**Product**
A small round robot floor sweeper for hard floors. It sweeps, sucks up and dry-wipes in one pass.

**Who and why**
- People in one or two rooms who want daily dust and crumbs gone for the price of a good broom.
- Sold under retailers' own labels, so the top needs a place for their mark.

**Use**
- Level tile, wood or laminate, indoors and dry. No carpet; the user closes off stairs.
- Started by hand: no app, no set-up.
- Turns away from walls and furniture by itself.
- Emptying, and changing worn cleaning parts, without tools.

**Targets**
- Body 160 mm across, the size class it is sold in.
- Passes between chair legs 200 mm apart, with everything that sticks out.
- Passes under furniture 60 mm off the floor.
- At most 300 g.
- At least 0.15 m/s at nominal voltage.
- 20 minutes per charge; rated 3.7 V, 3.2 W.
- Holds 20 g of dirt; takes crumbs up to 3 mm.

**Charging and safety**
- From any 5 V, 0.5 A USB port, with our stock lead (3.5 × 1.35 mm barrel plug).
- Must not run while charging.
- IEC 60335-2-2; battery to IEC 62133-2.

**Volume and cost**
- 100,000 a year.
- Factory cost at most 5 US dollars, with lead and carton.

**Maker**
A household-goods firm with moulding, a toolroom, light presswork, printing and assembly lines. Regional suppliers cover castings, turned and formed metal, rubber, textiles, foam, electronics, motors and batteries.

## Design

**What the brief asks of the machine**

The cost limit sets the tone: 5 dollars must cover a drive, a fan, a battery and a case. I plan on 235 g, or 2.3 N, with about half on the driven wheels and half on two idlers. Mop, brushes and idlers should drag with about 0.15 N, an estimate to be tested. The hard load case is a blocked robot, which must find a way out without a controller.

**Turning away without sensors**

The usual answer is a gearmotor for each wheel, a bump switch and a processor. That means two gearboxes and a controller before anything turns the brushes. I choose one motor and a swivelling turret with two wheels. A vertical shaft on the swivel axis drives the axle through equal bevel gears. While the wheels roll, the robot travels. When the body is blocked, the same torque swings the turret until the wheels can pull away.

With both wheels fixed to the axle, a tyre would have to skid before the turret could swing. So the left wheel is pressed on and the right one slips. The tyres have an 11 mm radius and run 13.3 mm from the swivel. The right tyre therefore carries 1/2 × (1/11 + 1/13.3) = 0.083 N per mN m of axle torque, and the left almost nothing. A spring presses the right wheel with 7 N. Two greased faces at about 2 mm radius and 0.16 friction give 7 × 2 × 2 × 0.16 = 4.5 mN m. It slips at 4.5/11 = 0.41 N on that tyre, when the axle carries about 5 mN m and the robot pulls 0.45 N.

**One motor for wheels and brushes**

At 9,000 rpm the motor needs 60:1 to turn 22 mm tyres at 150 rpm, which is 0.17 m/s. In spur gears alone, three stages of about 4:1 would do it. A 24:1 worm and a 40:16 spur pair do it in two, with the motor lying flat beside the gears.

The motor gives 0.9 mN m, so 54 mN m at the axle without losses. The worm's lead angle of 5.7° passes about 38% at 0.15 friction, leaving 20. The brushes take 2 × 2/1.83 × 2.5 = 5.5 of that, and gear losses leave about 12 mN m. The clutch needs 5.

The brushes stand 50 mm either side of the centre line, about 51 mm from their drive pulleys. Gears over that distance would need a row of idlers. Two rubber belts span it and slip if a brush jams. Two meshed pulley gears make the brushes turn opposite ways, at 205 rpm. The tufts reach 30 mm from their shafts. The brush axes lie 51 mm from the swivel and the turning wheels sweep about 19.3 mm, so there is little room for longer ones.

**Fitting air and dirt under 60 mm**

The turret sits in front, the bin in the middle, and the fan behind, under a shallow shelf of the bin. Scroll, seal, shelf, filter and lid need 26.7 mm above the fan motor's face. A second motor of the drive's type is 25 mm long; standing on the chassis floor at 9.4 mm, it would put the deck at 61 mm. A flat motor, 24.4 × 12.3 mm, brings the deck to 50 mm and the badge rim to 52.3.

A 38 mm impeller at 11,000 rpm should move about 1.3 l/s, still to be measured. Through a mouth of 26 × 5.5 mm that is 9 m/s. The mouth is slanted, 5.3 mm above the floor in front and 3 behind, so crumbs pass under its front edge. A soft scraper with swept wings leads dirt to it. Air rises through a chimney into the dirt room, then passes bars and an upright foam filter of 71 × 10 mm. Squeezed into place, that gives about 640 mm² of foam; a disc over the 19 mm inlet would give 284.

The mop hangs on a floating plate and lies on the floor by its own weight, so it takes no more than that off the wheels.

**Battery and electrics**

Between bin and turret well there is a gap of about 13 mm. A round 18 mm cell does not fit; a flat 6 × 20 × 42 mm lithium polymer cell on edge does. It holds 0.4 Ah, and its 5C rating allows 2 A against 1.9 A as both motors start.

One board carries a latching switch, a MOSFET for both motors, a charger and a cut-off at 3.1 V. Charging draws about 0.25 A. The jack's break contact holds the motors off while the plug is in. Light 26 AWG leads run loose, those to the fan and the jack through clips at the sides, and none enters the turret. The charge lead has a larger plug that fits no other socket.

**Materials and processes**

At 100,000 a year, moulds pay for themselves and screws cost labour, so shapes carry the fastenings where they can.

- Chassis, shell, lid, bumper, mop plate and fan case are ABS, with walls mostly 1.2 to 1.4 mm.
- Bin, bin cover, impeller, idlers and brush hubs are polypropylene, which bends well in latches and snap fingers.
- Gears, pulleys, turret and brush bushes are acetal. The worm is nylon, so that unlike plastics rub. Gear case, its cover and the two turret wheels are nylon too.
- Tyres and scraper are TPE.
- Shafts are headed from 3 mm steel wire and stepped down; the plain pulley pin is headed from 1.8 mm wire. Turning would cut the same steps away as chips. Pressed parts stop on shoulders, in blind bores or on each other.
- Filter, air seal, cell tape, hook patches and cloth are die-cut.
- The button cap is moulded in smoked polycarbonate, and the clutch spring is coiled from 0.5 mm wire.

Moulding asks for 0.8° of draft, 0.6° on the skin. Most snaps have an opening beside the barb, so the two mould halves form them. Slides remain for the exhaust slots, tyre seats, belt grooves and worm bore.

The retailer's mark goes on a 30 mm aluminium disc, stamped and anodised. A small tab sets its angle.

Motors, cell, jack, switch, connectors, belts, tufts, idler pins and screws are bought.

**Assembly and service**

The gearbox is built first, as a unit. The axle goes in last, so that an anvil reaches both shafts while gears are pressed on. Idlers, scraper, gearbox, fan, jack, cell and board go onto the chassis, the cell's plug last. Brush shafts and belts follow. The case closes upside down, with the button cap lying in its collar and the bumper trapped between shell and chassis, on five screws.

The user swings up the lid, lifts out the shut bin and opens three latches. Brushes click off, and the cloth peels off.

The scraper hangs by a tapered bead, 1.8 mm wide over a 1.3 mm slot, so it presses in from below and peels out from a wing tip. A broad head trapped under the bin well would need the five case screws undone. At about 1 MPa of shear, an estimate, the bead's two edges, 0.7 mm high, hold 2 × 0.7 × 1 = 1.4 N per mm. That is 7 N where 5 mm lets go at a time, against the robot's pull of 0.45 N.

**Check against the brief**

- Body 160 mm: met.
- 200 mm gap: met, 173 mm over body and tufts at the worst heading.
- 60 mm height: met, 52.3 mm.
- 300 g: to be tested. The plan is 235 g; the pieces add up to nearer 268 g.
- 0.15 m/s at 3.7 V: met, 0.17. It falls below 0.15 as the cell nears cut-off.
- 3.7 V, 3.2 W: met, 1.7 W drive and 1.5 W fan.
- 20 minutes: 1.48 Wh/3.2 W = 28 minutes from a full new cell. To be tested with the cut-off and an aged cell.
- 20 g of dirt: met for sand, which at about 1.5 g/ml takes 13 of the 50 ml. Lighter dirt must reach 20/50 = 0.4 g/ml. That isn't shown for house dust and crumbs, so a filling must be weighed before the bin's size is fixed. Fluff fills it sooner.
- 3 mm crumbs: they pass the mouth; lifting them is to be tested.
- USB charging, no running on charge: met in the circuit, with 0.25 A of the port's 0.5 A. The jack's mouth lies 1.9 mm inside the outer wall, so the stock plug's reach is to be tested. If it falls short, the jack must move outward, into a larger opening in the wall.
- Turning away from obstacles: to be tested. The clutch slips before the tyre only above about 0.7 friction at 235 g; on a dusty floor the tyre may skid instead. The clutch spring must then be softer, which lowers the pull too.
- No tools: met for bin, filter, brushes and cloth: the lid lets go at about 8 N, a latch at 4 and a brush at 14. For the scraper, to be tested before its mould and the chassis's are released: the pull of about 7 N that frees it by hand, and its hold against crumbs and raised floor joints.
- Place for a mark: met.
- Safety standards: to be tested.
- Cost: not costed. Parts, labour, lead and carton must be added up against the 5 dollars before moulds are ordered. The single drive motor, the absence of a processor, the headed shafts and the snap fits serve it.

Weak spots still open: the chimney has no flap, so the bin must be carried upright until one is added. The foam passes the finest dust; it needs a denser grade, whose loss of air flow is to be worked out. A sharp 1 mm step needs 1.15 N × 0.55 = 0.63 N at the idlers, more than the 0.45 N pull, so the robot has to turn away from it, which is to be tested too. Crossing it would take larger idlers and a stiffer clutch spring: the driven wheels need about 1.15 N × 4.6 mm = 5.3 mN m to climb it, and the clutch slips at about 5. Whether a level floor may have such steps is yet to be asked of the buyer.

design.py (build123d, millimetres) builds the pieces and their assembly, and ends with product, the parts list, where each made piece names the folder of its shop programs. Its other words: bodies: what moves as one, the first standing still; joins: how the copies of a body hold; joints: a tree, each at 0 in the pose drawn; holds_by: the pair that keeps a setting, or hand, or load; loose: taken away before the rest moves; lifted: off the floor for this move; flexible: thin and springy; stops: copies that meet at the end of a range; couples: gears, screws, belts and cables; rolls: how it runs on the floor; springs: their two ends; cables: drawn only; order: each copy with the way it comes from, and how far; show: about six seconds of the product at work; along: threaded on before the wire is fixed; in_place: wound, tied or threaded where it sits; yearly: how many are made in a year; spec: the ratings, loads, sizes and flows of such a product; turn: leaves its place by turning; drives: what moves each axis; tools: tool points with their payload. Part 1 of 3:

FILE: design.py
"""Round robot floor sweeper, 160 mm: bump-and-turn turret drive, two side brushes, suction fan and dry mop.

x points forward, y left, z up. Shells and cases keep their heights above the floor.
"""
from functools import cache
from math import acos, atan2, cos, degrees, hypot, pi, radians, sin, sqrt, tan

from build123d import *


# Moulding
WALL = 1.4
THIN = 1.2
DRAFT, SKIN_DRAFT = 0.8, 0.6
PLAY = 0.25
PRESS = 0.06

# Outside
BODY_R = 80
SKIRT_Z = 10
RIM_Z, RIM_INNER_R, RIM_CHAMFER = 49, 74.7, 0.7
REAR_END_X, BUMPER_END_X, END_SLANT = 0, 10.5, 2.6
DRUM_R, LEDGE_Z = 74, 46.5
DECK_R, DECK_FOOT_R, DECK_Z = 70.4, 70.9, 50
SEAM_X, SEAM_GAP = 31, 0.5
BEZEL_R, BEZEL_Z = 18, 52.3
DISC_D, DISC_T, DISC_KEY_D = 30, 0.5, 2.2
BUTTON_AT, BUTTON_D, DISH_D, DISH_DEPTH, BUTTON_STROKE = (39.5, 27.4), 12, 10, 1.2, 2
COLLAR_Z, BUTTON_LIFT, STEM_W = 44.8, 0.4, 4.4  # under the panel
EAR_R, EAR_W, EAR_T, EAR_TURN = 7.2, 3, 1, 45  # the cap's four ears run in slots of the collar
NAIL_NOTCH_R, NAIL_NOTCH_DEPTH = 14, 1.0
NAIL_GAP_W, NAIL_GAP_H = 9, 1.2  # under the notch
PORT_ANGLE, PORT_W, PORT_Z = -103.5, 4.8, 12.8
VENT_YS, VENT_W, VENT_Z = [4 + 4 * k for k in range(7)], 3, (24.2, 33.4)  # exhaust slots in the rear wall

# Lid and bumper fastenings
TONGUE_Y, TONGUE_W, TONGUE_REACH, LID_STOP_Y, LID_RIB_Y = 42, 9, 3, 50, 12
DETENT_ANGLES, DETENT_W, CATCH_R, CATCH_Z, CATCH_LEAN, BARB = (166, 194), 8, 71.5, 37.9, 0.8, 0.6
TAB_ANGLES, TAB_TOP, TAB_HEAD_R, TAB_HEAD_W = (-75, -40, 40, 75), 15, 70.9, 5
FRONT_RIB_ANGLES, FRONT_RIB_Z = (-13, 13), 20

# Screws 2.3 x 8, thread-forming
SCREW_D, SCREW_L, SCREW_HEAD_D, SCREW_HEAD_H = 2.3, 8, 4.4, 1.9
PILOT_D, CLEAR_D, BOSS_D = 1.9, 2.7, 4.7
CASE_SCREWS = [(20, 61), (20, -61), (-58, 37), (-58, -37), (58, 33)]
TOWER_BORE, TOWER_SEAT_Z, TOWER_Z = 5.6, 31, 32.4

# Chassis
FLOOR_Z = 8
FLOOR_TOP = FLOOR_Z + WALL
LIP_Z, FRONT_LIPS, REAR_LIPS = 12.4, [(-90, -64), (-44, -26), (18, 25), (35, 44), (64, 90)], [(95, 252), (262, 266)]
IDLER_X, IDLER_Y, IDLER_D, IDLER_W, IDLER_PIN_L = -42, 48, 16, 6, 20
FORK_TIP, FORK_BARB_L, FORK_THROAT, FORK_Z = 5.4, 1.5, 1.6, 6.4
SCRAPER_X, SCRAPER_W, SCRAPER_T, SCRAPER_Z, WING_L, WING_ANGLE = 0.3, 28, 1.3, 0.5, 16, 48  # the wings lead dirt to the mouth
SCRAPER_BEAD, SCRAPER_BEAD_SLOPE = 1.8, 20  # the soft bead squeezes through the slot from below, and back when pulled
CELL_AT, CELL_SIZE, TAPE_T, CELL_FRAME_Z = (19.3, -11.5), (6, 42, 20), 1, 19  # lithium polymer cell 602040 with its protection board
CELL_RIB_Y, CELL_RIB_GAP = -20, 0.8
JACK_SIZE, JACK_MOUTH_R = (11, 6, 6.8), 78.1  # barrel jack 3.5 x 1.35
WIRE_CLIPS = [(0, 59), (0, -59)]
SPRUE_X, SPRUE_D = -6.5, 4

# Mop. Its plate floats, so the cloth lies on the floor with about 0.1 N and the wheels keep their load.
MOP_X, MOP_L, MOP_W, MOP_T, PATCH_SIZE, PATCH_T, PATCH_Y = -31.5, 45, 70, 2, (28, 18), 1.5, 21
PLATE_L, PLATE_W, MOP_DROP = 41, 64, 0.8
PLATE_Z = MOP_T + PATCH_T
PLATE_TOP = PLATE_Z + WALL
HOOK_X, HOOK_W, HOOK_T, HOOK_BARB, HOOK_LEAN = 14, 5, 0.95, 0.8, 3

# Shafts are stepped down from 3 mm wire: what is pressed on stops on a shoulder, and knurls stand 0.1 over their seats
SHAFT_D, SEAT_D, SHANK_D = 2, 2.3, 3
SHAFT_BORE, SHANK_BORE = SHAFT_D + 0.15, SHANK_D + 0.15
PRESS_BORE, SEAT_BORE = SHAFT_D - PRESS, SEAT_D - PRESS

# Turret and wheels
TURRET_X, WELL_D, WELL_Z = 48, 42, 23.5
TYRE_D, TYRE_W, TREADS, WHEEL_RIM_D, WHEEL_RIBS = 22, 6, 24, 17, 5
AXLE_Z = TYRE_D / 2
JOURNAL_D, SPIGOT_D, SPIGOT_PLAY, THRUST_R = 5, 5.7, 0.12, (6.7, 7.7)
TURRET_D, TURRET_W, TURRET_ROOF_Z, THRUST_Z, TURRET_SCREW_X = 33, 17.6, 18.5, 20, 11
BEVEL_MODULE, BEVEL_TEETH, BEVEL_FACE, BEVEL_NOSE, BEVEL_BACK, BEVEL_HUB = 0.6, 18, 2.4, 3, 6.2, 7.3
WHEEL_SHOULDER, WHEEL_FLANGE, WHEEL_LIP, WHEEL_HUB_L, TYRE_STRETCH = 1.7, 3, 0.9, 7, 0.6
SPRING_WIRE, SPRING_D, SPRING_COILS, SPRING_FREE, SPRING_FITTED, SPRING_SEAT = 0.5, 4.8, 4, 9.5, 6, 3.9  # about 7 N
AXLE_END, SPRING_Y = BEVEL_HUB + WHEEL_HUB_L, (-BEVEL_HUB - SPRING_SEAT, -BEVEL_HUB - SPRING_SEAT - SPRING_FITTED)
TURRET_SHAFT_Z = (AXLE_Z + BEVEL_NOSE, 38.1)

# Gearbox: worm 24:1, spur 40:16
MODULE, PRESSURE_ANGLE, BACKLASH = 0.5, 20, 0.1
WORM_TEETH, PINION_TEETH, GEAR_TEETH, PULLEY_TEETH = 24, 16, 40, 20
WORM_PITCH_D, WORM_L, WORM_START, GEAR_W, WORM_HUB_H = 5, 9, 2.2, 2.5, 0.9
WORM_PLAY = 0.15  # widens the worm's groove, which crosses the straight teeth of its wheel at 5.7 degrees; 0.11 of backlash is left
CASE_TURN = -6
CASE_FLOOR = WELL_Z + THIN
CASE_TOP = 35.8
COVER_TOP = CASE_TOP + THIN
GEAR_Z, GEAR_SEAT_Z, GEAR_HUB_Z, PINION_Z, WORM_SHAFT_Z = 26.2, 27.5, 30.4, 26, (23.8, 44.3)
MOTOR_D, MOTOR_FLATS, MOTOR_L, MOTOR_BOSS_D, MOTOR_BOSS_L, MOTOR_SHAFT_L = 20, 15, 25, 6, 1.6, 9.5  # size 130
MOTOR_Z, MOTOR_FACE_Y, CRADLE_END_Y = CASE_FLOOR + MOTOR_FLATS / 2, -12.6, -31
ARMATURE_D, FAN_ARMATURE_D = 12.6, 17
LUGS = [(13, 22.5, 60, 15), (-22.5, 13, 150, 15), (-9.3, -23.5, 180, 3.8), (18.9, -22.7, 0, 3.3)]  # x, y, way and length from the wall
LUG_W, GUSSET_H = 7.4, 8

# Brush drive
BRUSH_X, BRUSH_Y, BRUSH_R, TUFTS = 38, 50, 30, 3
BELT, BELT_Z, SMALL_PULLEY_D, LARGE_PULLEY_D = 1.2, 42.6, 6, 12
PULLEY_GEAR_Z, PULLEY_TOP, PULLEY_PIN_D, PULLEY_PIN_L = 37.7, 44.3, 1.8, 12
PULLEY_PIN_Z = PULLEY_TOP + 0.2 - PULLEY_PIN_L
HEX_AF, HEX_Z, HEX_CHAMFER, BRUSH_BOSS_Z = 4, (6.6, 13.8), 0.5, 37.1
GROOVE_D, GROOVE_Z, BEAD_AF = 3.4, (11.8, 13.1), 3.4
SOCKET_AF, FINGER_R, FINGER_Z, SLIT_W, BEAD_ANGLES, BEAD_SLOPE = 4.16, 3.3, (7, 13.2), 1, (30, 150, 270), 55
BUSH_D, BUSH_L, BUSH_FLANGE_D, BUSH_FLANGE_T = 4.8, 2.6, 6.4, 0.9
BRUSH_HUB_D, BRUSH_HUB_Z, RECESS_D, RECESS_Z = 13, (3, 10.2), 15, 14.9
TUFT_D, TUFT_ROOT, TUFT_SLOPE, BRUSH_PHASES = 2, (3.6, 5.5), 15, (-22, 8)

# Fan
FAN_X, IMPELLER_D, IMPELLER_H, BLADES, GRILLE_SPOKES = -40, 38, 7, 9, 6
FAN_MOTOR_D, FAN_MOTOR_L, FAN_BOSS_D, FAN_BOSS_L, FAN_SHAFT_L = 24.4, 12.3, 6.2, 1.5, 7  # size 300
MOTOR_SCREWS, MOTOR_SCREW_D, MOTOR_SCREW_L, MOTOR_SCREW_HEAD_D = [(8, 0), (-8, 0)], 1.7, 3, 3
FAN_BASE_Z, FAN_SEAT_Y = 23.3, 7
SCROLL_Z = FAN_BASE_Z + THIN
IMPELLER_Z, SCROLL_ROOF_Z = 25.3, 33
IMPELLER_SEAT = FAN_BASE_Z + FAN_SHAFT_L - IMPELLER_Z
SCROLL_R, SCROLL_STEP, CUTOFF_Y, INLET_D = 20.6, 1.5, 12, 19
FLARE_X, FLARE_SLOPE, DUCT_END_R = (-24, -22), (0.7, 0.35), 78.05  # the outlet widens, right and left, and ends 0.4 from the exhaust slots
FAN_SCREWS = [(-24.4, -8), (12, -24.4), (12, 26.9)]

# Dust bin
BIN_FRONT_X, BIN_STEP_X, BIN_REAR_X, BIN_HALF_W, BIN_CORNER_R = 11.6, -12.2, -57, 54, 6  # 50 ml up to the chimney's top
WAIST_X, WAIST_HALF_W, TAIL_HALF_W = -33, 36, 12
BIN_FLOOR_Z, BIN_SHELF_Z, BIN_PLAY, BIN_WALL = 12.2, 36.3, 0.5, 1
MOUTH_L, MOUTH_W, MOUTH_Z, MOUTH_FRONT_Z, CHIMNEY_Z = 5.5, 26, 3, 5.3, 39  # 1.3 l/s passes the mouth at 9 m/s and the top at 7.5
SCOOP_REACH, GRIP_X, GRIP_H = 11.5, (-29, -17), 1.5
FILTER_X, FILTER_T, FILTER_SIZE, SCREEN_YS, BAFFLE_X, BAFFLE_W = -17.2, 3, (71, 10), [4.5 * k for k in range(-7, 8)], -3.5, 36
LATCH_W, LATCH_L, LATCH_DROP, LATCH_T, LATCH_TAB, CATCH_W, CATCH_H = 9, 8.2, 6.1, 1.3, 4, 3.6, 0.72  # each lets go at about 4 N
SEAL_D, SEAL_T, SEAL_Z = (21, 29), 3, SCROLL_ROOF_Z + THIN + 0.1  # the bin squeezes the seal to 2 with about 1 N

# Board
BOARD_AT, BOARD_SIZE, BOARD_CORNER_R, BOARD_T, BOARD_Z = (32.5, 30), (36, 27), 1.5, 1.6, 28.4
BOARD_TOP = BOARD_Z + BOARD_T
BOARD_SCREWS = [(18.2, 39.8), (46.8, 38.3)]
LAMP_X, LAMP_YS = BUTTON_AT[0] - 5.9, (BUTTON_AT[1] - 1.7, BUTTON_AT[1] + 1.7)
SWITCH_W, SWITCH_H, PLUNGER, PLUNGER_H, SWITCH_PINS = 8.5, 8, (3, 2.4), 5.5, (2.5, 5.4)
# Pitch, from the last pin to the end, to the front and to the back, height of the header, height with its plug
PH, XH = (2, 1.95, 2.8, 1.7, 6, 8), (2.5, 2.45, 3.4, 2.35, 7, 9)  # JST PH and XH: the charge plug is too large for any other socket
SOCKETS = {"cell": (19.5, 20.6, 3, PH), "charge": (29.5, 20.6, 3, XH), "drive": (39.5, 20.6, 2, PH), "fan": (26, 39.6, 2, PH)}
WIRE_D = 1.0

# Worked out from the sizes above
SPUR_CENTRES = MODULE * (PINION_TEETH + GEAR_TEETH) / 2
PULLEY_Y = MODULE * PULLEY_TEETH / 2
PULLEY_X = TURRET_X + sqrt(SPUR_CENTRES**2 - PULLEY_Y**2)
CASE_PLACE = Location((TURRET_X, 0, 0), (0, 0, CASE_TURN))
WORM_GEAR_AT, IDLE_GEAR_AT = [tuple((CASE_PLACE.inverse() * Pos(PULLEY_X, y)).position)[:2] for y in (-PULLEY_Y, PULLEY_Y)]
MOTOR_X = WORM_GEAR_AT[0] - (MODULE * WORM_TEETH + WORM_PITCH_D) / 2
COVER_SCREWS = [(0, 13.5), (MOTOR_X - 13.2, -15.4), (MOTOR_X + 13.2, -15.4)]
BELT_SPAN = hypot(PULLEY_X - BRUSH_X, BRUSH_Y - PULLEY_Y)
BRUSHES = [(BRUSH_X, BRUSH_Y), (BRUSH_X, -BRUSH_Y)]
IDLERS = [(IDLER_X, IDLER_Y), (IDLER_X, -IDLER_Y)]
TURRET_SCREWS = [(TURRET_SCREW_X, 0), (-TURRET_SCREW_X, 0)]
HOOKS = [Location((x, 0, 0), (0, 0, turn)) * Pos(PLATE_W / 2, 0) for x in (HOOK_X, -HOOK_X) for turn in (90, -90)]
LATCHES = [Location((BIN_REAR_X, 0, 0), (0, 0, 180)), *[Location(((BIN_FRONT_X + BIN_STEP_X) / 2, side * BIN_HALF_W, 0), (0, 0, side * 90)) for side in (1, -1)]]
BRUSH_PULLEY_Z = BRUSH_BOSS_Z + BUSH_FLANGE_T + 0.2
EAR_Z = DECK_Z - WALL - BUTTON_LIFT - EAR_T
BAND_FOOT_R = RIM_INNER_R - (RIM_Z - SKIRT_Z) * tan(radians(SKIN_DRAFT))
ADD, CUT, KEEP = Mode.ADD, Mode.SUBTRACT, Mode.INTERSECT


# ---------------------------------------------------------------- features

def lean(height, angle=DRAFT):
    """How far a drafted wall moves over that height."""
    return height * tan(radians(angle))


def polar(r, angle):
    return r * cos(radians(angle)), r * sin(radians(angle))


def rounded(x0, x1, y0, y1, r=0):
    with BuildSketch() as sketch:
        with Locations(((x0 + x1) / 2, (y0 + y1) / 2)):
            Rectangle(abs(x1 - x0), abs(y1 - y0))
        if r:
            fillet(sketch.vertices(), r)
    return sketch.sketch


def outline(points, plane=Plane.XY):
    """A closed figure through (u, v) corners; a third number is that corner's radius."""
    with BuildSketch(plane) as sketch:
        with BuildLine():
            Polyline([p[:2] for p in points], close=True)
        make_face()
        for u, v, *r in points:
            if r:
                fillet(sketch.vertices().sort_by_distance((u, v, 0))[0], r[0])
    return sketch.sketch


def grown(sketch, amount):
    return Face(sketch.face().outer_wire().offset_2d(amount, kind=Kind.INTERSECTION)) if amount else sketch.face()


def drafted(sketch, z0, z1, angle=DRAFT):
    """The sketch at z0, drawn out to z1 and narrowing by the draft."""
    way = (0, 0, 1 if z1 > z0 else -1)
    with BuildPart() as feature:
        extrude(sketch.moved(Pos(0, 0, z0)), amount=abs(z1 - z0), dir=way)
        if angle:
            draft([f for f in feature.faces() if abs(f.normal_at().Z) < 0.01], Plane((0, 0, z0), z_dir=way), angle)
    return feature.part


def spun(points):
    """A profile of (r, z) corners, revolved about z."""
    with BuildPart() as feature:
        revolve(outline(points, Plane.XZ), Axis.Z)
    return feature.part


def pad(sketch, z0, z1, mode=ADD, angle=DRAFT):
    add(drafted(sketch, z0, z1, angle), mode=mode)


def boss(places, d, z0, z1, mode=ADD, angle=DRAFT):
    """Round bosses or holes, d across at z0, narrowing toward z1."""
    r, end = d / 2, d / 2 - lean(abs(z1 - z0), angle)
    with Locations(*[(x, y, 0) for x, y in places]):
        add(spun([(0, z0), (r, z0), (end, z1), (0, z1)]), mode=mode)


def bore(places, d, z0, z1, lead=0.3, through=False):
    """Straight pin holes that open at z0 with a lead-in, and at z1 too if they go through."""
    r, way = d / 2, lead if z1 > z0 else -lead
    far = [(r, z1 - way), (r + lead, z1)] if through else [(r, z1)]
    with Locations(*[(x, y, 0) for x, y in places]):
        add(spun([(0, z0), (r + lead, z0), (r, z0 + way), *far, (0, z1)]), mode=CUT)


def pilot(places, z0, z1):
    """Drafted pilot holes for the screws, which enter at z0."""
    r, way = PILOT_D / 2, 0.3 if z1 > z0 else -0.3
    with Locations(*[(x, y, 0) for x, y in places]):
        add(spun([(0, z0), (r + 0.25, z0), (r, z0 + way), (r - lean(abs(z1 - z0), SKIN_DRAFT), z1), (0, z1)]), mode=CUT)


def rib(a, b, z0, z1, t=1.0):
    """An upright rib from a to b, t thick at its root z0."""
    bar = rounded(0, hypot(b[0] - a[0], b[1] - a[1]), -t / 2, t / 2)
    pad(bar.moved(Location((*a, 0), (0, 0, degrees(atan2(b[1] - a[1], b[0] - a[0]))))), z0, z1)


def along_y(x, y0, y1, z, d, mode=ADD):
    with Locations((x, (y0 + y1) / 2, z)):
        Cylinder(d / 2, abs(y1 - y0), rotation=(90, 0, 0), mode=mode)


def half_tooth(teeth, r, backlash, module):
    """Half the angle that an involute tooth spans at radius r, in degrees."""
    pitch_r, pressure = module * teeth / 2, radians(PRESSURE_ANGLE)
    roll = acos(min(pitch_r * cos(pressure) / r, 1))
    return degrees((pi * module - backlash) / (4 * pitch_r) + tan(pressure) - pressure - tan(roll) + roll)


def gear_outline(teeth, backlash=BACKLASH):
    """A spur gear with a tooth on +x."""
    pitch_r = MODULE * teeth / 2
    root_r, tip_r = pitch_r - 1.25 * MODULE, pitch_r + MODULE
    flank = [(r, half_tooth(teeth, r, backlash, MODULE)) for r in (root_r, pitch_r, tip_r)]
    with BuildSketch() as sketch:
        with BuildLine():
            for k in range(teeth):
                at, step = k * 360 / teeth, 360 / teeth
                rise, fall = [polar(r, at - a) for r, a in flank], [polar(r, at + a) for r, a in flank[::-1]]
                ThreePointArc(*rise)
                Line(rise[-1], fall[0])
                ThreePointArc(*fall)
                Line(fall[-1], polar(root_r, at + step - flank[0][1]))
        make_face()
    return sketch.sketch


def pulley_groove(root_d):
    """The (r, z) corners of a belt groove between two flanges, from below."""
    root, rim, half = root_d / 2, root_d / 2 + BELT + 0.1, BELT / 2 + 0.1
    return [(rim, BELT_Z - half - 0.3), (root, BELT_Z - half), (root, BELT_Z + half), (rim, BELT_Z + half + 0.3), (rim, PULLEY_TOP)]


def grille(at, d, z0, z1):
    """A round opening with a hub and swept spokes."""
    with BuildSketch() as holes:
        Circle(d / 2)
        Circle(2.2, mode=CUT)
        with PolarLocations(0, GRILLE_SPOKES):
            SlotArc(Edge.make_three_point_arc((1.5, 0), polar(d / 4 + 1, 22), polar(d / 2 + 1, 30)), 1, mode=CUT)
    pad(holes.sketch.moved(Pos(*at)), z0, z1, CUT, 0)


# ---------------------------------------------------------------- the skin

def rim_side(end_x, side, inset=0.0):
    """The plan of all that lies ahead of (1) or behind (-1) the slanted ends of a rim."""
    x, slant = end_x + side * inset, END_SLANT / (BODY_R - RIM_INNER_R)
    outer, inner, far = BODY_R + 3, RIM_INNER_R - 3, side * 2 * BODY_R
    ends = [(x + (BODY_R - outer) * slant, outer), (x + (BODY_R - inner) * slant, inner)]
    if side < 0:  # the rear rim ends in a rounded nose
        ends = [(x - 3, outer - 0.5 * inset), (x + END_SLANT, RIM_INNER_R + 2 - 0.5 * inset, 7 - inset), (x + END_SLANT + 0.4, inner)]
    return outline([(far, ends[0][1]), *ends, *[(u, -v, *r) for u, v, *r in ends[::-1]], (far, -ends[0][1])])


def rim_edge(foot, low, top):
    """The (r, z) corners of the chamfer on the outer wall's top edge."""
    r = foot - lean(top - RIM_CHAMFER - low, SKIN_DRAFT)
    return [(r, top - RIM_CHAMFER), (r - RIM_CHAMFER, top)]


@cache
def rear_drum(inset=0.0):
    """The rear wall with its rim; with an inset, the room inside."""
    foot, low = BODY_R - inset, SKIRT_Z - bool(inset)
    with BuildPart() as drum:
        add(spun([(0, low), (foot, low), *rim_edge(foot, low, RIM_Z - inset), (RIM_INNER_R + inset, RIM_Z - inset, 0.4),
                  (RIM_INNER_R + inset - 0.1, LEDGE_Z - inset), (0, LEDGE_Z - inset)]))
        pad(rim_side(REAR_END_X + 0.7, -1, inset * 1.1), SKIRT_Z - 2, DECK_Z, KEEP)
    return drum.part


@cache
def front_drum(inset=0.0):
    foot, low = DRUM_R - inset, SKIRT_Z - bool(inset)
    return spun([(0, low), (foot, low), (foot - lean(LEDGE_Z - inset - low, SKIN_DRAFT), LEDGE_Z - inset, 0.4), (0, LEDGE_Z - inset)])


@cache
def deck(side, inset=0.0):
    """The raised top ahead of (1) or behind (-1) the seam; with an inset, the room under it."""
    low = LEDGE_Z - 2 * inset
    with BuildPart() as top:
        add(spun([(0, low), (DECK_FOOT_R - inset, low), (DECK_R - inset, DECK_Z - inset, 0.6), (0, DECK_Z - inset)]))
        seam = [(-lean(DECK_Z - low + 1), low - 1), (0, DECK_Z - inset - 0.2), (0.6, DECK_Z - inset + 0.4), (2 * BODY_R, DECK_Z + 1), (2 * BODY_R, low - 1)]
        extrude(outline([(SEAM_X + side * (SEAM_GAP / 2 + inset + x), z) for x, z in seam], Plane.XZ), amount=BODY_R, both=True, mode=KEEP)
    return top.part


@cache
def bezel(inset=0.0):
    low, top = LEDGE_Z - 2 * inset - 0.2, BEZEL_Z - inset * 1.4
    return spun([(0, low), (BEZEL_R - inset + 0.1, low), (BEZEL_R - inset, DECK_Z - inset), (BEZEL_R - inset - 0.3, top, 0.7), (0, top)]).moved(Pos(SEAM_X, 0))


def disc_outline(play=0.0):
    with BuildSketch() as sketch:
        r, key = DISC_D / 2 + play, DISC_KEY_D / 2 + play
        with BuildLine():
            x = -sqrt(r * r - key * key)
            ThreePointArc((x, key), (r, 0), (x, -key))
            ThreePointArc((x, -key), (-r - 0.8, 0), (x, key))
        make_face()
        fillet(sketch.vertices(), 0.4)
    return sketch.sketch


def bin_plan(grow=0.0):
    """The bin at its rim: a wide dirt room, and a waist that the hand grips."""
    side, waist, step, r = BIN_HALF_W + grow, WAIST_HALF_W + grow, BIN_STEP_X - grow, BIN_CORNER_R + grow
    half = [(BIN_FRONT_X + grow, side, r), (step, side, r), (step, waist, 3 - grow), (WAIST_X - 0.41 * grow, waist, r), (BIN_REAR_X - grow, TAIL_HALF_W + 0.41 * grow, r)]
    return outline([*half, *[(x, -y, r) for x, y, r in half[::-1]]])


@cache
def bin_body(grow=0.0):
    """The dust bin's outside: a deep dirt room and a shallow shelf over the fan. Grown, it is the well; shrunk, the bin's room."""
    side, sink = BIN_HALF_W + grow, grow if grow <= 0 else grow - BIN_PLAY
    with BuildPart() as body:
        pad(bin_plan(grow), LEDGE_Z, BIN_SHELF_Z - grow)
        pad(rounded(BIN_STEP_X - grow, BIN_FRONT_X + grow, -side, side, BIN_CORNER_R + grow), LEDGE_Z, BIN_FLOOR_Z - sink)
    return body.part


@cache
def bin_well(grow=0.0):
    """The well that takes the bin, with a finger scoop at each side of its waist and a pocket for each latch."""
    floor, reach, half = BIN_SHELF_Z - BIN_PLAY - grow, WAIST_HALF_W + SCOOP_REACH + grow, LATCH_W / 2 + 0.8 + grow
    with BuildPart() as well:
        add(bin_body(BIN_PLAY + grow))
        pad(rounded(WAIST_X - 1 - grow, 0, -reach, reach, 7 + grow), LEDGE_Z, floor)
        for place in LATCHES:
            pad(rounded(-4, LATCH_TAB + 0.8 + grow, -half, half, 1 + grow).moved(place), LEDGE_Z, floor)
    return well.part


def nozzle_outline(grow=0.0):
    """The air way of the nozzle as it lies at the bin's rim; its front is the inside of the bin's front wall."""
    front, more = BIN_FRONT_X - BIN_WALL, lean(LEDGE_Z - MOUTH_Z)
    return rounded(front - MOUTH_L - 2 * more - grow, front + grow, -MOUTH_W / 2 - more - grow, MOUTH_W / 2 + more + grow, 2.5 + grow)


def port_notch(grow=0.0):
    """The arch that the charging plug passes."""
    with BuildPart() as notch:
        with BuildSketch(Plane.YZ.offset(JACK_MOUTH_R - 1)):
            with BuildLine():
                half = PORT_W / 2 + grow
                Polyline((-half, PORT_Z), (-half - 0.3, FLOOR_Z), (half + 0.3, FLOOR_Z), (half, PORT_Z))
                ThreePointArc((half, PORT_Z), (0, PORT_Z + half), (-half, PORT_Z))
            make_face()
        extrude(amount=5)
    return notch.part.moved(Rot(0, 0, PORT_ANGLE))


def tab_slot(angle):
    return drafted(rounded(DRUM_R - 3, DRUM_R + 1, -1.2, 1.2), SKIRT_Z - 1, TAB_TOP + 0.1, 3).moved(Rot(0, 0, angle))


def ear_bar(play=0.0):
    """Two opposite ears of the button cap; with play, their slots."""
    return rounded(-EAR_R - play, EAR_R + play, -EAR_W / 2 - play, EAR_W / 2 + play)


def tapered_arm(side, width, angle):
    """A figure of (r, z) corners on +x, that wide at the ledge and narrowing downward."""
    with BuildPart() as arm:
        extrude(outline(side, Plane.XZ), amount=width, both=True)
        pad(rounded(0, BODY_R, -width / 2, width / 2), LEDGE_Z + 1, CATCH_Z - 4, KEEP, angle)
    return arm.part


def detent_catch():
    """The wall under the ledge on whose lower edge a detent catches. It leans back along the lid's swing."""
    return tapered_arm([(CATCH_R + CATCH_LEAN, LEDGE_Z), (CATCH_R + CATCH_LEAN + THIN, LEDGE_Z), (CATCH_R + THIN, CATCH_Z), (CATCH_R, CATCH_Z)], DETENT_W, DRAFT)


def detent_way():
    return tapered_arm([(CATCH_R - 3, LEDGE_Z), (CATCH_R + CATCH_LEAN, LEDGE_Z), (CATCH_R, CATCH_Z), (CATCH_R - 2.4, CATCH_Z)], DETENT_W + 2, 3)


@cache
def make_upper_body():
    under = LEDGE_Z - WALL
    with BuildPart() as body:
        add([rear_drum(), front_drum(), deck(1), bezel()])
        add([rear_drum(WALL), front_drum(WALL), deck(1, WALL), bezel(WALL)], mode=CUT)
        pad(disc_outline(0.15).moved(Pos(SEAM_X, 0)), BEZEL_Z, BEZEL_Z - DISC_T - 0.1, CUT, 0)
        # Hole of the button, and the collar that guides the cap over its whole stroke, slotted for its ears
        boss([BUTTON_AT], BUTTON_D + 3, DECK_Z - 1, COLLAR_Z)
        bore([BUTTON_AT], BUTTON_D + 2 * PLAY, DECK_Z, COLLAR_Z, 0.25, True)
        neck = DECK_Z - WALL / 2
        boss([BUTTON_AT], BUTTON_D + 2 * (PLAY + lean(neck - COLLAR_Z, SKIN_DRAFT)), COLLAR_Z, neck, CUT, SKIN_DRAFT)
        for angle in (EAR_TURN, EAR_TURN + 90):
            pad(ear_bar(0.4).moved(Location((*BUTTON_AT, 0), (0, 0, angle))), COLLAR_Z, DECK_Z - WALL, CUT)
        # Well for the bin, with openings for the nozzle and the air seal
        add(bin_well(BIN_WALL))
        add(bin_well(), mode=CUT)
        pad(nozzle_outline(BIN_WALL + 0.1), BIN_FLOOR_Z + 0.01, BIN_FLOOR_Z - 2, CUT, 0)
        boss([(FAN_X, 0)], SEAL_D[1] + 3, BIN_SHELF_Z, BIN_SHELF_Z - 3, CUT, 0)
        # Screw posts, each with gussets
        for x, y in CASE_SCREWS:
            top = DECK_Z - 1 if x > SEAM_X else LEDGE_Z - 0.5
            boss([(x, y)], BOSS_D + 2 * lean(top - TOWER_Z), top, TOWER_Z)
            reach = Vector(-y, x).normalized() * 4.5
            rib((x - reach.X, y - reach.Y), (x + reach.X, y + reach.Y), top, under - 3, 0.9)
            pilot([(x, y)], TOWER_Z, top - 1)
        # Windows for the lid's tongues; slots and catches for its detents
        for y in (TONGUE_Y, -TONGUE_Y):
            pad(rounded(SEAM_X - 3, SEAM_X + 3, y - TONGUE_W / 2 - 0.5, y + TONGUE_W / 2 + 0.5), under - 0.5, DECK_Z - WALL, CUT, 1)
        catch, way = detent_catch(), detent_way()
        with Locations(*[Rot(0, 0, angle) for angle in DETENT_ANGLES]):
            add(catch)
            add(way, mode=CUT)
        # Rib that keeps the cell in its frame
        rib((BIN_FRONT_X + BIN_PLAY + 0.4, CELL_RIB_Y), (CELL_AT[0] + 2, CELL_RIB_Y), LEDGE_Z - 0.5, FLOOR_TOP + TAPE_T + CELL_SIZE[2] + CELL_RIB_GAP, 1.3)
        # Rib that holds the jack down, slots for the bumper's tabs, exhaust slots
        rib(polar(JACK_MOUTH_R - 4, PORT_ANGLE), polar(BODY_R - 1, PORT_ANGLE), RIM_Z - 3, FLOOR_TOP + JACK_SIZE[2] + 0.1, 1.4)
        add([tab_slot(angle) for angle in TAB_ANGLES], mode=CUT)
        with BuildSketch(Plane.YZ.offset(-BODY_R)):
            with Locations(*[(y, sum(VENT_Z) / 2) for y in VENT_YS]):
                SlotOverall(VENT_Z[1] - VENT_Z[0], VENT_W, rotation=90)
        extrude(amount=9, mode=CUT)
        add(port_notch(), mode=CUT)
    return body.part


def band_bore():
    return spun([(0, SKIRT_Z), (BAND_FOOT_R, SKIRT_Z), (RIM_INNER_R, RIM_Z), (0, RIM_Z)])


def bumper_rib(low):
    with BuildPart() as fin:
        pad(rounded(DRUM_R - 1, BODY_R - 0.75, -0.9, 0.9), RIM_Z - 1, low, ADD, SKIN_DRAFT)
        add(band_bore(), mode=CUT)
    return fin.part


@cache
def make_bumper():
    fin = bumper_rib(SKIRT_Z)
    with BuildPart() as band:
        add(spun([(BAND_FOOT_R, SKIRT_Z), (BODY_R, SKIRT_Z), *rim_edge(BODY_R, SKIRT_Z, RIM_Z), (RIM_INNER_R, RIM_Z, 0.4)]))
        pad(rim_side(BUMPER_END_X - 0.5, 1), SKIRT_Z - 2, DECK_Z, KEEP)
        add(bumper_room(), mode=CUT)
        # Ribs that pass a knock on to the body; the outer ones end in T-shaped tabs
        add([bumper_rib(FRONT_RIB_Z).moved(Rot(0, 0, angle)) for angle in FRONT_RIB_ANGLES])
        for angle in TAB_ANGLES:
            with Locations(Rot(0, 0, angle)):
                add(fin)
                add(drafted(rounded(TAB_HEAD_R - 0.5, BAND_FOOT_R + 0.15, -0.6, 0.6), SKIRT_Z, TAB_TOP))
                add(drafted(rounded(TAB_HEAD_R - THIN, TAB_HEAD_R, -TAB_HEAD_W / 2, TAB_HEAD_W / 2), SKIRT_Z, TAB_TOP))
    return band.part


@cache
def bumper_room(inset=WALL):
    """The hollow of the band, under its top flange and between its end walls."""
    low, top = SKIRT_Z - 1, RIM_Z - 1.4 * inset
    with BuildPart() as room:
        add(spun([(0, low), (BODY_R - inset, low), (BODY_R - inset - lean(top - low, SKIN_DRAFT), top, 0.5), (0, top)]))
        pad(rim_side(BUMPER_END_X - 0.5, 1, inset * 1.1), SKIRT_Z - 2, DECK_Z, KEEP)
    return room.part


def detent_arm():
    """A snap arm that continues the lid's skirt downward. The pair lets go at about 8 N."""
    tip = CATCH_Z - 2.7
    return tapered_arm([(DECK_FOOT_R - 1.3, LEDGE_Z + 0.5), (DECK_FOOT_R - 0.2, LEDGE_Z + 0.5), (CATCH_R - 0.25, CATCH_Z + 0.25), (CATCH_R + BARB, CATCH_Z - BARB),
                        (CATCH_R + BARB, CATCH_Z - BARB - 0.3), (CATCH_R - 0.4, tip), (CATCH_R - 1.2, tip)], DETENT_W, 1)


def nail_gap():
    return drafted(rounded(-DECK_FOOT_R - 0.5, -DECK_R + 4, -NAIL_GAP_W / 2, NAIL_GAP_W / 2), LEDGE_Z, LEDGE_Z + NAIL_GAP_H, 5)


@cache
def make_lid():
    under = DECK_Z - WALL
    with BuildPart() as lid:
        add(deck(-1))
        add(deck(-1, WALL), mode=CUT)
        boss([(SEAM_X, 0)], 2 * (BEZEL_R + SEAM_GAP), DECK_Z + 0.1, LEDGE_Z - 1, CUT)
        # Nail notch, on a thickened skirt
        pad(rounded(-DECK_R + 0.6, -DECK_R + 2.4, -6, 6), under + 0.1, LEDGE_Z)
        boss([(-DECK_R - NAIL_NOTCH_R + NAIL_NOTCH_DEPTH, 0)], 2 * NAIL_NOTCH_R, DECK_Z, LEDGE_Z - 1, CUT, 5)
        add(nail_gap(), mode=CUT)
        # Tongues, stops that keep the lid back on its detents, and the ribs that hold the bin down
        for y in (LID_STOP_Y, -LID_STOP_Y):
            pad(rounded(SEAM_X - 1, SEAM_X + 0.1, y - 1.5, y + 1.5), LEDGE_Z, LEDGE_Z + 1.6, ADD, 3)
        for y in (TONGUE_Y, -TONGUE_Y):
            pad(rounded(SEAM_X - 1.2, SEAM_X + TONGUE_REACH, y - TONGUE_W / 2, y + TONGUE_W / 2, 0.5), LEDGE_Z, under - 0.1, ADD, 3)
        with Locations(*[Rot(0, 0, angle) for angle in DETENT_ANGLES]):
            add(detent_arm())
        for y in (LID_RIB_Y, -LID_RIB_Y):
            rib((BIN_REAR_X + 6, y), (BIN_FRONT_X - 4, y), under + 0.1, LEDGE_Z + BIN_WALL, 0.9)
    return lid.part


@cache
def make_trim_disc():
    with BuildPart() as disc:
        extrude(disc_outline(), amount=DISC_T)
    return disc.part


@cache
def make_button_cap():
    """Dark smoked plastic, which glows red or green over the charge lamps. It floats in its collar and only rests on the switch."""
    r, stem_z = BUTTON_D / 2, BOARD_TOP + SWITCH_H + PLUNGER_H
    dish_r = (DISH_D**2 / 4 + DISH_DEPTH**2) / (2 * DISH_DEPTH)
    with BuildPart() as cap:
        add(spun([(0, EAR_Z), (r, EAR_Z), (r - 0.05, DECK_Z, 0.3), (0, DECK_Z)]))
        with Locations((0, 0, DECK_Z - DISH_DEPTH + dish_r)):
            Sphere(dish_r, rotation=(90, 0, 0), mode=CUT)
        # Ears that keep it under the panel, hollow and cross-shaped stem
        for angle in (0, 90):
            pad(ear_bar().moved(Rot(0, 0, angle)), EAR_Z, EAR_Z + EAR_T)
        boss([(0, 0)], BUTTON_D - 2 * THIN, EAR_Z, DECK_Z - DISH_DEPTH - THIN, CUT)
        for angle in (0, 90):
            rib(polar(-STEM_W / 2, angle), polar(STEM_W / 2, angle), DECK_Z - 2, stem_z, 1.1)
    return cap.part


# ---------------------------------------------------------------- chassis

def floor_outline():
    with BuildSketch() as sketch:
        Circle(BODY_R - WALL - PLAY)
        add(rim_side(REAR_END_X, -1, WALL + 2 * PLAY), mode=KEEP)
        Circle(DRUM_R - WALL - PLAY)
    return sketch.sketch


def scraper_outline(half, longer=0.0):
    """A band along the scraper: straight behind the mouth, with a wing swept forward at each end."""
    knee, way, across = Vector(SCRAPER_X, SCRAPER_W / 2), Vector(polar(1, WING_ANGLE)), Vector(polar(half, WING_ANGLE - 90))
    end, mitre = knee + way * (WING_L + longer), Vector(half, -lean(half, (90 - WING_ANGLE) / 2))
    left = [(p.X, p.Y, *r) for p, *r in ((knee + mitre, 4 - half), (end + across,), (end - across,), (knee - mitre, 4 + half))]
    return outline([*left, *[(x, -y, *r) for x, y, *r in left[::-1]]])


@cache
def hollows(grow=0.0):
    """What opens to the underside: turret well, screw towers, brush recesses and idler pockets. Grown, their walls."""
    low = FLOOR_Z + grow
    with BuildPart() as part:
        boss([(TURRET_X, 0)], WELL_D + 2 * (grow + lean(WELL_Z - low)), low, WELL_Z)
        boss(CASE_SCREWS, TOWER_BORE + 2 * grow, low, TOWER_SEAT_Z + grow * (TOWER_Z - TOWER_SEAT_Z) / THIN)
        boss(BRUSHES, RECESS_D + 2 * grow, low, RECESS_Z + grow)
        for x, y in IDLERS:
            long, wide = IDLER_D / 2 + 1.5 + grow, IDLER_W / 2 + 0.5 + grow
            pad(rounded(x - long, x + long, y - wide, y + wide, 0.5 + grow), low, IDLER_D + 1.2 + grow)
    return part.part


def mounts():
    return [tuple((CASE_PLACE * Pos(x, y)).position)[:2] for x, y, *_ in LUGS]


@cache
def idler_fork():
    """Two spring tongues that run from their root at +y toward the idler and hold its pin up in the saddle."""
    root, inner, axis = IDLER_PIN_L / 2 + 0.3, SHAFT_D / 2 + 0.1, IDLER_D / 2
    barb = [(inner, FORK_Z), (inner, axis - 0.25), (FORK_THROAT / 2, axis - 0.65), (FORK_THROAT / 2, axis - 0.95)]
    with BuildPart() as fork:
        pad(rounded(-inner - 0.9, inner + 0.9, FORK_TIP, root + THIN), FLOOR_TOP, FORK_Z, ADD, 0)
        pad(rounded(-inner, inner, FORK_TIP, root), FLOOR_TOP, FORK_Z, CUT, 0)
        for side in (1, -1):
            extrude(outline([(side * x, z) for x, z in barb], Plane.XZ.offset(-FORK_TIP)), amount=FORK_BARB_L, dir=(0, 1, 0))
    return fork.part


def fork_places():
    return [Location((x, y, 0), (0, 0, turn)) for x, y in IDLERS for turn in (0, 180)]


@cache
def make_chassis():
    root = FLOOR_TOP - 0.2
    fan_posts = [(FAN_X + x, y) for x, y in FAN_SCREWS]
    with BuildPart() as chassis:
        pad(floor_outline(), FLOOR_TOP, FLOOR_Z, ADD, 0)
        chamfer(chassis.edges().group_by(Axis.Z)[0], 0.6)
        # Lip that enters the upper body, in lengths between the wells
        front, rear = DRUM_R - WALL - PLAY, BODY_R - WALL - PLAY
        for r, (start, end) in [(front, arc) for arc in FRONT_LIPS] + [(rear, arc) for arc in REAR_LIPS]:
            revolve(outline([(r - THIN, root), (r, root), (r, LIP_Z - 0.5), (r - 0.4, LIP_Z), (r - THIN, LIP_Z)], Plane.XZ.rotated((0, 0, start))), Axis.Z, end - start)
        for angle in TAB_ANGLES:
            pad(rounded(front - 2, front + 1, -0.9, 0.9).moved(Rot(0, 0, angle)), LIP_Z, SKIRT_Z, CUT, 3)
        add(hollows(THIN))
        # Brush towers with their gussets, and saddles and forks for the idler pins
        boss(BRUSHES, BUSH_D + 3, RECESS_Z + 0.5, BRUSH_BOSS_Z)
        for x, y in BRUSHES:
            rib((x - 7, y), (x + 7, y), RECESS_Z + 0.5, WELL_Z)
        saddle = IDLER_W / 2 + 0.5 + THIN
        for x, y in IDLERS:
            pad(rounded(x - 2.4, x + 2.4, y - saddle, y + saddle), FLOOR_Z + 0.5, FORK_Z)
        add(hollows(), mode=CUT)
        for x, y in IDLERS:
            pad(rounded(x - 3, x + 3, y - IDLER_W / 2 - 0.5, y + IDLER_W / 2 + 0.5), FORK_Z - 1, FLOOR_Z + 0.1, CUT, 0)
            with BuildSketch(Plane.XZ.offset(-y)):
                with Locations((x, IDLER_D / 2)):
                    Circle(SHAFT_D / 2)
                    Polygon((-SHAFT_D / 2, 0), (-SHAFT_D / 2 - 0.2, -2), (SHAFT_D / 2 + 0.2, -2), (SHAFT_D / 2, 0), align=None)
            extrude(amount=FORK_TIP, both=True, mode=CUT)
        window, fork = drafted(rounded(-2.8, 2.8, saddle, IDLER_PIN_L / 2 + 0.3), FLOOR_TOP, FLOOR_Z, 0), idler_fork()
        with Locations(*fork_places()):
            add(window, mode=CUT)
            add(fork)
        boss(BRUSHES, BUSH_D, RECESS_Z + BUSH_L + 0.3, BRUSH_BOSS_Z, CUT)
        bore(BRUSHES, BUSH_D, RECESS_Z, RECESS_Z + BUSH_L + 0.3)
        bore(BRUSHES, BUSH_D, BRUSH_BOSS_Z, BRUSH_BOSS_Z - BUSH_L - 0.3)
        boss(CASE_SCREWS, CLEAR_D, TOWER_SEAT_Z, TOWER_Z, CUT, 0)
        # Posts for the gearbox, each tied to the turret well, and for board and fan
        for at in mounts():
            tie = Vector(TURRET_X, 0) + (Vector(at) - Vector(TURRET_X, 0)).normalized() * (WELL_D / 2 + 0.6)
            rib(at, (tie.X, tie.Y), root, WELL_Z - 0.5, 2.2)
        for places, top, gusset in ((mounts(), WELL_Z, 0), (BOARD_SCREWS, BOARD_Z, 4.2), (fan_posts, FAN_BASE_Z, 4.2)):
            boss(places, BOSS_D + 2 * lean(top - root), root, top)
            for x, y in places if gusset else []:
                rib((x - gusset, y), (x + gusset, y), root, root + 5)
            pilot(places, top, root + 1)
        # Prop under the switch, braced to the turret well
        brace = Vector(TURRET_X, 0) + (Vector(BUTTON_AT) - Vector(TURRET_X, 0)).normalized() * (WELL_D / 2 + 0.8)
        rib((BUTTON_AT[0] - 4, BUTTON_AT[1]), (BUTTON_AT[0] + 4, BUTTON_AT[1]), root, BOARD_Z, 1.6)
        rib(BUTTON_AT, (brace.X, brace.Y), root, WELL_Z - 1, 1.4)
        # Drop stops under the fan motor, frame of the cell, cradle of the jack, wire clips
        for y in (FAN_SEAT_Y, -FAN_SEAT_Y):
            rib((FAN_X - 8, y), (FAN_X + 8, y), root, FAN_BASE_Z - FAN_MOTOR_L - 0.4)
        (x, y), (thick, long, _) = CELL_AT, CELL_SIZE
        pocket = rounded(x - thick / 2 - 0.6, x + thick / 2 + 0.6, y - long / 2 - 1, y + long / 2 + 1, 0.5)
        pad(grown(pocket, 1), root, CELL_FRAME_Z)
        pad(pocket, CELL_FRAME_Z, FLOOR_TOP, CUT)
        back, half = JACK_MOUTH_R - JACK_SIZE[0] - 0.15, JACK_SIZE[1] / 2 + 0.15
        pad(rounded(back - THIN, JACK_MOUTH_R - 3, -half - THIN, half + THIN).moved(Rot(0, 0, PORT_ANGLE)), root, LIP_Z - 0.2)
        pad(rounded(back, JACK_MOUTH_R, -half, half).moved(Rot(0, 0, PORT_ANGLE)), LIP_Z, FLOOR_TOP, CUT)
        for x, y in WIRE_CLIPS:
            for side in (1, -1):
                rib((x - 2, y + side * 1.9), (x + 2, y + side * 1.9), root, FLOOR_TOP + 5)
        # Stub of the sprue, between the mop and the scraper
        boss([(SPRUE_X, 0)], SPRUE_D + 0.2, FLOOR_Z, FORK_Z)
        # Suction mouth, the scraper's slot, and slots in which the hooks of the mop plate slide; the cloth's drag keeps them at the rear end
        pad(nozzle_outline(BIN_WALL + 0.1), FLOOR_TOP, FLOOR_Z, CUT, 0)
        pad(scraper_outline(SCRAPER_T / 2, 0.2), FLOOR_TOP, FLOOR_Z, CUT, 0)
        for place in HOOKS:
            slot = rounded(-HOOK_T - HOOK_BARB - 0.2, PLAY, -HOOK_W / 2 - PLAY, HOOK_W / 2 + PLAY)
            pad(slot.moved(Pos(MOP_X + PLAY + 0.06, 0) * place), FLOOR_TOP, FLOOR_Z, CUT, -5)
    return chassis.part


@cache
def make_idler():
    r, half = IDLER_D / 2, IDLER_W / 2
    side = [(SHAFT_BORE / 2 + 0.05, half - 0.3), (SHAFT_BORE / 2 + 0.35, half), (2.3, half), (2.4, 0.6), (r - 1.5, 0.6), (r - 1.4, half - 0.2), (r - 0.15, half - 0.2, 0.5)]
    with BuildPart() as idler:
        add(spun([*side, (r, 0), *[(p[0], -p[1], *p[2:]) for p in side[::-1]]]))
    return idler.part


@cache
def make_scraper():
    with BuildPart() as lip:
        pad(scraper_outline(SCRAPER_T / 2 + 0.02), FLOOR_TOP, SCRAPER_Z, ADD, 2)
        pad(scraper_outline(SCRAPER_BEAD / 2), FLOOR_TOP, BIN_FLOOR_Z - BIN_WALL, ADD, SCRAPER_BEAD_SLOPE)
    return lip.part


def plate_hook():
    """A blade on the plate's edge with its barb on +x. It slides in the chassis, and hangs by the barb when the robot is lifted."""
    barb_z = FLOOR_TOP + MOP_DROP
    root, top = -lean(barb_z - PLATE_Z, HOOK_LEAN), barb_z + 2.2
    side = [(root, PLATE_Z), (0, barb_z), (HOOK_BARB, barb_z), (HOOK_BARB, barb_z + 0.4), (-0.3, top), (0.1 - HOOK_T, top), (root - HOOK_T, PLATE_Z)]
    with BuildPart() as hook:
        extrude(outline(side, Plane.XZ), amount=HOOK_W, both=True)
        pad(rounded(-3, 3, -HOOK_W / 2, HOOK_W / 2), PLATE_Z, top, KEEP)
    return hook.part


def hook_relief():
    """The room under a barb."""
    barb_z = FLOOR_TOP + MOP_DROP
    root = -lean(barb_z - PLATE_Z, HOOK_LEAN)
    return drafted(rounded(root, 4, -HOOK_W / 2 - 1, HOOK_W / 2 + 1), PLATE_Z, barb_z, HOOK_LEAN)


@cache
def make_mop_plate():
    hook, relief = plate_hook(), hook_relief()
    with BuildPart() as plate:
        pad(rounded(-PLATE_L / 2, PLATE_L / 2, -PLATE_W / 2, PLATE_W / 2, 2.5), PLATE_TOP, PLATE_Z)
        with Locations(*HOOKS):
            add(relief, mode=CUT)
            add(hook)
    return plate.part


def flat_piece(length, width, corner_r, thickness):
    with BuildPart() as piece:
        with BuildSketch():
            RectangleRounded(length, width, corner_r)
        extrude(amount=thickness)
    return piece.part


def make_hook_patch():
    return flat_piece(*PATCH_SIZE, 2, PATCH_T)


def make_mop_cloth():
    return flat_piece(MOP_L, MOP_W, 5, MOP_T)


def make_cell_tape():
    return flat_piece(CELL_SIZE[0], CELL_SIZE[1] - 4, 1, TAPE_T)


# ---------------------------------------------------------------- turret

def turret_outline(inset=0.0):
    with BuildSketch() as sketch:
        Circle(TURRET_D / 2 - inset)
        Rectangle(TURRET_D + 1, TURRET_W - 2 * inset, mode=KEEP)
        fillet(sketch.vertices(), 3 - inset)
    return sketch.sketch


@cache
def make_turret_housing():
    top = TURRET_ROOF_Z + THIN
    with BuildPart() as housing:
        pad(turret_outline(), AXLE_Z, top)
        fillet(housing.edges().group_by(Axis.Z)[-1], 0.8)
        pad(turret_outline(THIN), AXLE_Z, TURRET_ROOF_Z, CUT)
        # Thrust ring, wide enough for the weight to hold the turret upright, and the spigot on which it swivels
        add(spun([(THRUST_R[0] - 0.3, top), (THRUST_R[0] - 0.2, THRUST_Z), (THRUST_R[1] + 0.1, THRUST_Z), (THRUST_R[1] + 0.15, top)]))
        tip, end = SPIGOT_D / 2 - lean(GEAR_SEAT_Z - 0.5 - top, SKIN_DRAFT), GEAR_SEAT_Z - 0.2
        add(spun([(0, top), (SPIGOT_D / 2, top), (tip, end - 0.3), (tip - 0.3, end), (0, end)]))
        # The shaft bears only at the roof; the bore is relieved above
        bore([(0, 0)], SHANK_BORE, TURRET_ROOF_Z, end)
        boss([(0, 0)], SHANK_BORE + 0.4, end, TURRET_ROOF_Z + 3.5, CUT)
        boss(TURRET_SCREWS, BOSS_D + 0.2, TURRET_ROOF_Z, AXLE_Z)
        pilot(TURRET_SCREWS, AXLE_Z, TURRET_ROOF_Z + 0.2)
        along_y(0, -TURRET_W, TURRET_W, AXLE_Z, JOURNAL_D + 0.2, CUT)
    return housing.part

def gear_bulge(inset=0.0):
    """The half drum under the turret in which the crown gear runs."""
    with BuildPart() as bulge:
        along_y(0, -TURRET_W, TURRET_W, AXLE_Z, 2 * (7.7 - inset))
        pad(rounded(-TURRET_D, TURRET_D, inset - TURRET_W / 2, TURRET_W / 2 - inset), AXLE_Z, 0, KEEP)
    return bulge.part


@cache
def make_turret_cap():
    with BuildPart() as cap:
        pad(turret_outline(), AXLE_Z, AXLE_Z - WALL)
        add(gear_bulge())
        add(gear_bulge(THIN), mode=CUT)
        # A lip at each end sets the cap in the housing's walls
        with BuildSketch() as lips:
            add(turret_outline(THIN + 0.08))
            add(grown(turret_outline(THIN + 0.08), -1), mode=CUT)
            Rectangle(16, TURRET_W, mode=CUT)
        pad(lips.sketch, AXLE_Z, AXLE_Z + 1, ADD, 0)
        boss(TURRET_SCREWS, CLEAR_D, AXLE_Z, AXLE_Z - WALL, CUT, 0)
        along_y(0, -TURRET_W, TURRET_W, AXLE_Z, JOURNAL_D + 0.2, CUT)
    return cap.part


@cache
def make_bevel_gear():
    """Turret pinion and crown gear alike. The cone's apex is the origin, and a tooth gap lies on +x."""
    m, pitch_r, cone = BEVEL_MODULE, BEVEL_MODULE * BEVEL_TEETH / 2, BEVEL_MODULE * BEVEL_TEETH / sqrt(2)
    tip_r, tip_z = pitch_r + m / sqrt(2), pitch_r - m / sqrt(2)
    toe = 1 - BEVEL_FACE / cone
    face_z = toe * (pitch_r + 1.25 * m / sqrt(2))

    def gap(size):
        """The gap between two teeth on the back cone, scaled about the apex."""
        def spot(rise, side):
            turn = (180 / BEVEL_TEETH - half_tooth(BEVEL_TEETH * sqrt(2), cone + rise, BACKLASH, m) * sqrt(2)) * side
            return Vector(*polar(pitch_r + rise / sqrt(2), turn), pitch_r - rise / sqrt(2)) * size
        left, right = ([spot(rise * m, side) for rise in (-1.25, 0, 1.25)] for side in (1, -1))
        return Wire([Edge.make_three_point_arc(*left), Edge.make_line(left[2], right[2]), Edge.make_three_point_arc(*right[::-1]), Edge.make_line(right[0], left[0])])

    with BuildPart() as gear:
        add(spun([(0, BEVEL_NOSE), (2.3, BEVEL_NOSE), (2.35, face_z), (toe * (pitch_r - 1.6 * m / sqrt(2)), face_z), (toe * tip_r, toe * tip_z), (tip_r, tip_z),
                  (tip_r - 0.03, BEVEL_BACK), (2.5, BEVEL_BACK), (2.45, BEVEL_HUB), (0, BEVEL_HUB)]))
        with PolarLocations(0, BEVEL_TEETH):
            add(Solid.make_loft([gap(0.55), gap(1.3)], ruled=True), mode=CUT)
        bore([(0, 0)], SEAT_BORE, BEVEL_NOSE, BEVEL_HUB, 0.15, True)
    return gear.part


@cache
def wheel(hub_d):
    """z = 0 is the inner end of the journal. The tyre lies between two flanges."""
    r, end, web = WHEEL_RIM_D / 2, WHEEL_FLANGE + TYRE_W, WHEEL_FLANGE - 1
    with BuildPart() as hub:
        add(spun([(0, 0), (JOURNAL_D / 2 - 0.3, 0), (JOURNAL_D / 2, 0.3), (JOURNAL_D / 2, WHEEL_SHOULDER), (3.5, WHEEL_SHOULDER), (3.6, web), (r + 0.8, web), (r + 0.8, WHEEL_FLANGE),
                  (r, WHEEL_FLANGE), (r, end), (r + 0.7, end), (r + 0.7, end + 0.4), (r + 0.2, end + WHEEL_LIP), (r - 1.05, end + WHEEL_LIP), (r - THIN, web + THIN),
                  (hub_d / 2 + 0.1, web + THIN), (hub_d / 2, WHEEL_HUB_L), (0, WHEEL_HUB_L)]))
        for angle in range(0, 360, 360 // WHEEL_RIBS):
            rib(polar(hub_d / 2 - 0.3, angle), polar(r - 0.8, angle), web + 1, WHEEL_HUB_L - 1, 0.9)
    return hub.part


@cache
def make_drive_wheel():
    with BuildPart() as hub:
        add(wheel(5))
        bore([(0, 0)], PRESS_BORE, 0, WHEEL_HUB_L, through=True)
    return hub.part


@cache
def make_slip_wheel():
    """Its journal runs on as a sleeve under the pinion, and the spring presses that against the crown gear's nose."""
    end = -BEVEL_HUB - BEVEL_NOSE
    with BuildPart() as hub:
        add(wheel(SPRING_D + 2.6))
        boss([(0, 0)], JOURNAL_D, 0.3, end, ADD, SKIN_DRAFT)
        boss([(0, 0)], SHANK_BORE + 2 * lean(1 - end, SKIN_DRAFT), end, 1, CUT, SKIN_DRAFT)
        boss([(0, 0)], SHANK_BORE, 1, WHEEL_HUB_L, CUT, 0)
        boss([(0, 0)], SHANK_BORE + 0.4, SPRING_SEAT, SPRING_SEAT - 0.2, CUT, 45)
        bore([(0, 0)], SPRING_D + 0.4, WHEEL_HUB_L, SPRING_SEAT, 0.2)
    return hub.part


def make_clutch_spring():
    with BuildPart() as spring:
        with BuildSketch():
            Circle(SPRING_D / 2)
            Circle(SPRING_D / 2 - SPRING_WIRE, mode=CUT)
        extrude(amount=SPRING_FITTED)
    return spring.part


@cache
def make_tyre():
    r, inner = TYRE_D / 2, (WHEEL_RIM_D - TYRE_STRETCH) / 2
    with BuildPart() as tyre:
        add(spun([(inner, 0), (r, 0, 0.9), (r, TYRE_W, 0.9), (inner, TYRE_W)]))
        with BuildSketch():
            with PolarLocations(r, TREADS, start_angle=180 / TREADS):
                Circle(0.45)
        extrude(amount=TYRE_W, mode=CUT)
    return tyre.part


def shaft_profile(start, steps, head_d=0, head_h=0):
    """(r, z) corners of a shaft from its steps (d, to). Ends are chamfered, a step to a seat is a lead-in cone, and one to the shank a shoulder."""
    (first, _), (last, end) = steps[0], steps[-1]
    corners = [(0, start), (first / 2 - 0.3, start), (first / 2, start + 0.3)]
    for (d, z), (then, _) in zip(steps, steps[1:]):
        cone = 0 if SHANK_D in (d, then) else 0.4
        corners += [(d / 2, z - cone * (d > then)), (then / 2, z + cone * (d < then))]
    if head_d:
        return [*corners, (last / 2, end), (head_d / 2, end), (head_d / 2, end + head_h - 0.2), (head_d / 2 - 0.2, end + head_h), (0, end + head_h)]
    return [*corners, (last / 2, end - 0.3), (last / 2 - 0.3, end), (0, end)]


# The axle's z runs from the drive wheel, on the left, to the head. The crown gear stops on the shoulder, and the drive wheel on the crown gear.
AXLE_STEPS = [(SHAFT_D, -BEVEL_HUB), (SEAT_D, -BEVEL_NOSE), (SHANK_D, -SPRING_Y[1])]
WORM_GEAR_TOP = MOTOR_Z + GEAR_W / 2 + WORM_HUB_H
AXLE = shaft_profile(-AXLE_END, AXLE_STEPS, SPRING_D + 0.2, 0.9)
TURRET_SHAFT = shaft_profile(TURRET_SHAFT_Z[0], [(SEAT_D, AXLE_Z + BEVEL_HUB), (SHANK_D, GEAR_SEAT_Z), (SEAT_D, GEAR_HUB_Z + 0.4), (SHAFT_D, TURRET_SHAFT_Z[1])])
WORM_GEAR_SHAFT = shaft_profile(WORM_SHAFT_Z[0], [(SHAFT_D, PINION_Z), (SEAT_D, WORM_GEAR_TOP), (SHANK_D, PULLEY_GEAR_Z), (SHAFT_D, WORM_SHAFT_Z[1])])
PULLEY_PIN = shaft_profile(0, [(PULLEY_PIN_D, PULLEY_PIN_L)], 3.4, 0.7)


def make_axle():
    return spun(AXLE)


def make_turret_shaft():
    return spun(TURRET_SHAFT)


def make_worm_gear_shaft():
    return spun(WORM_GEAR_SHAFT)


def make_pulley_pin():
    return spun(PULLEY_PIN)


# ---------------------------------------------------------------- gearbox

def gear_room(grow=0.0):
    half, front = MODULE * (GEAR_TEETH + 2) / 2 + 0.8 + grow, 20.9 + grow
    return outline([(-half, -half, 11 + grow), (front, -half, 7 + grow), (front, half, 11.5 + grow), (-half, half, 11 + grow)])


def motor_bay(grow=0.0):
    half = MOTOR_D / 2 + 0.15 + grow
    return rounded(MOTOR_X - half, MOTOR_X + half, CRADLE_END_Y, MOTOR_FACE_Y + 0.1 + grow)


def motor_hump(grow, end_y):
    """The motor's can with its play; grown, the cover over it."""
    with BuildPart() as hump:
        along_y(MOTOR_X, end_y - 1, 0, MOTOR_Z, MOTOR_D + 0.1 + 2 * grow)
        pad(rounded(-WELL_D, WELL_D, end_y, MOTOR_FACE_Y + 0.1 + grow), CASE_TOP, MOTOR_Z + MOTOR_FLATS / 2 + grow, KEEP)
    return hump.part
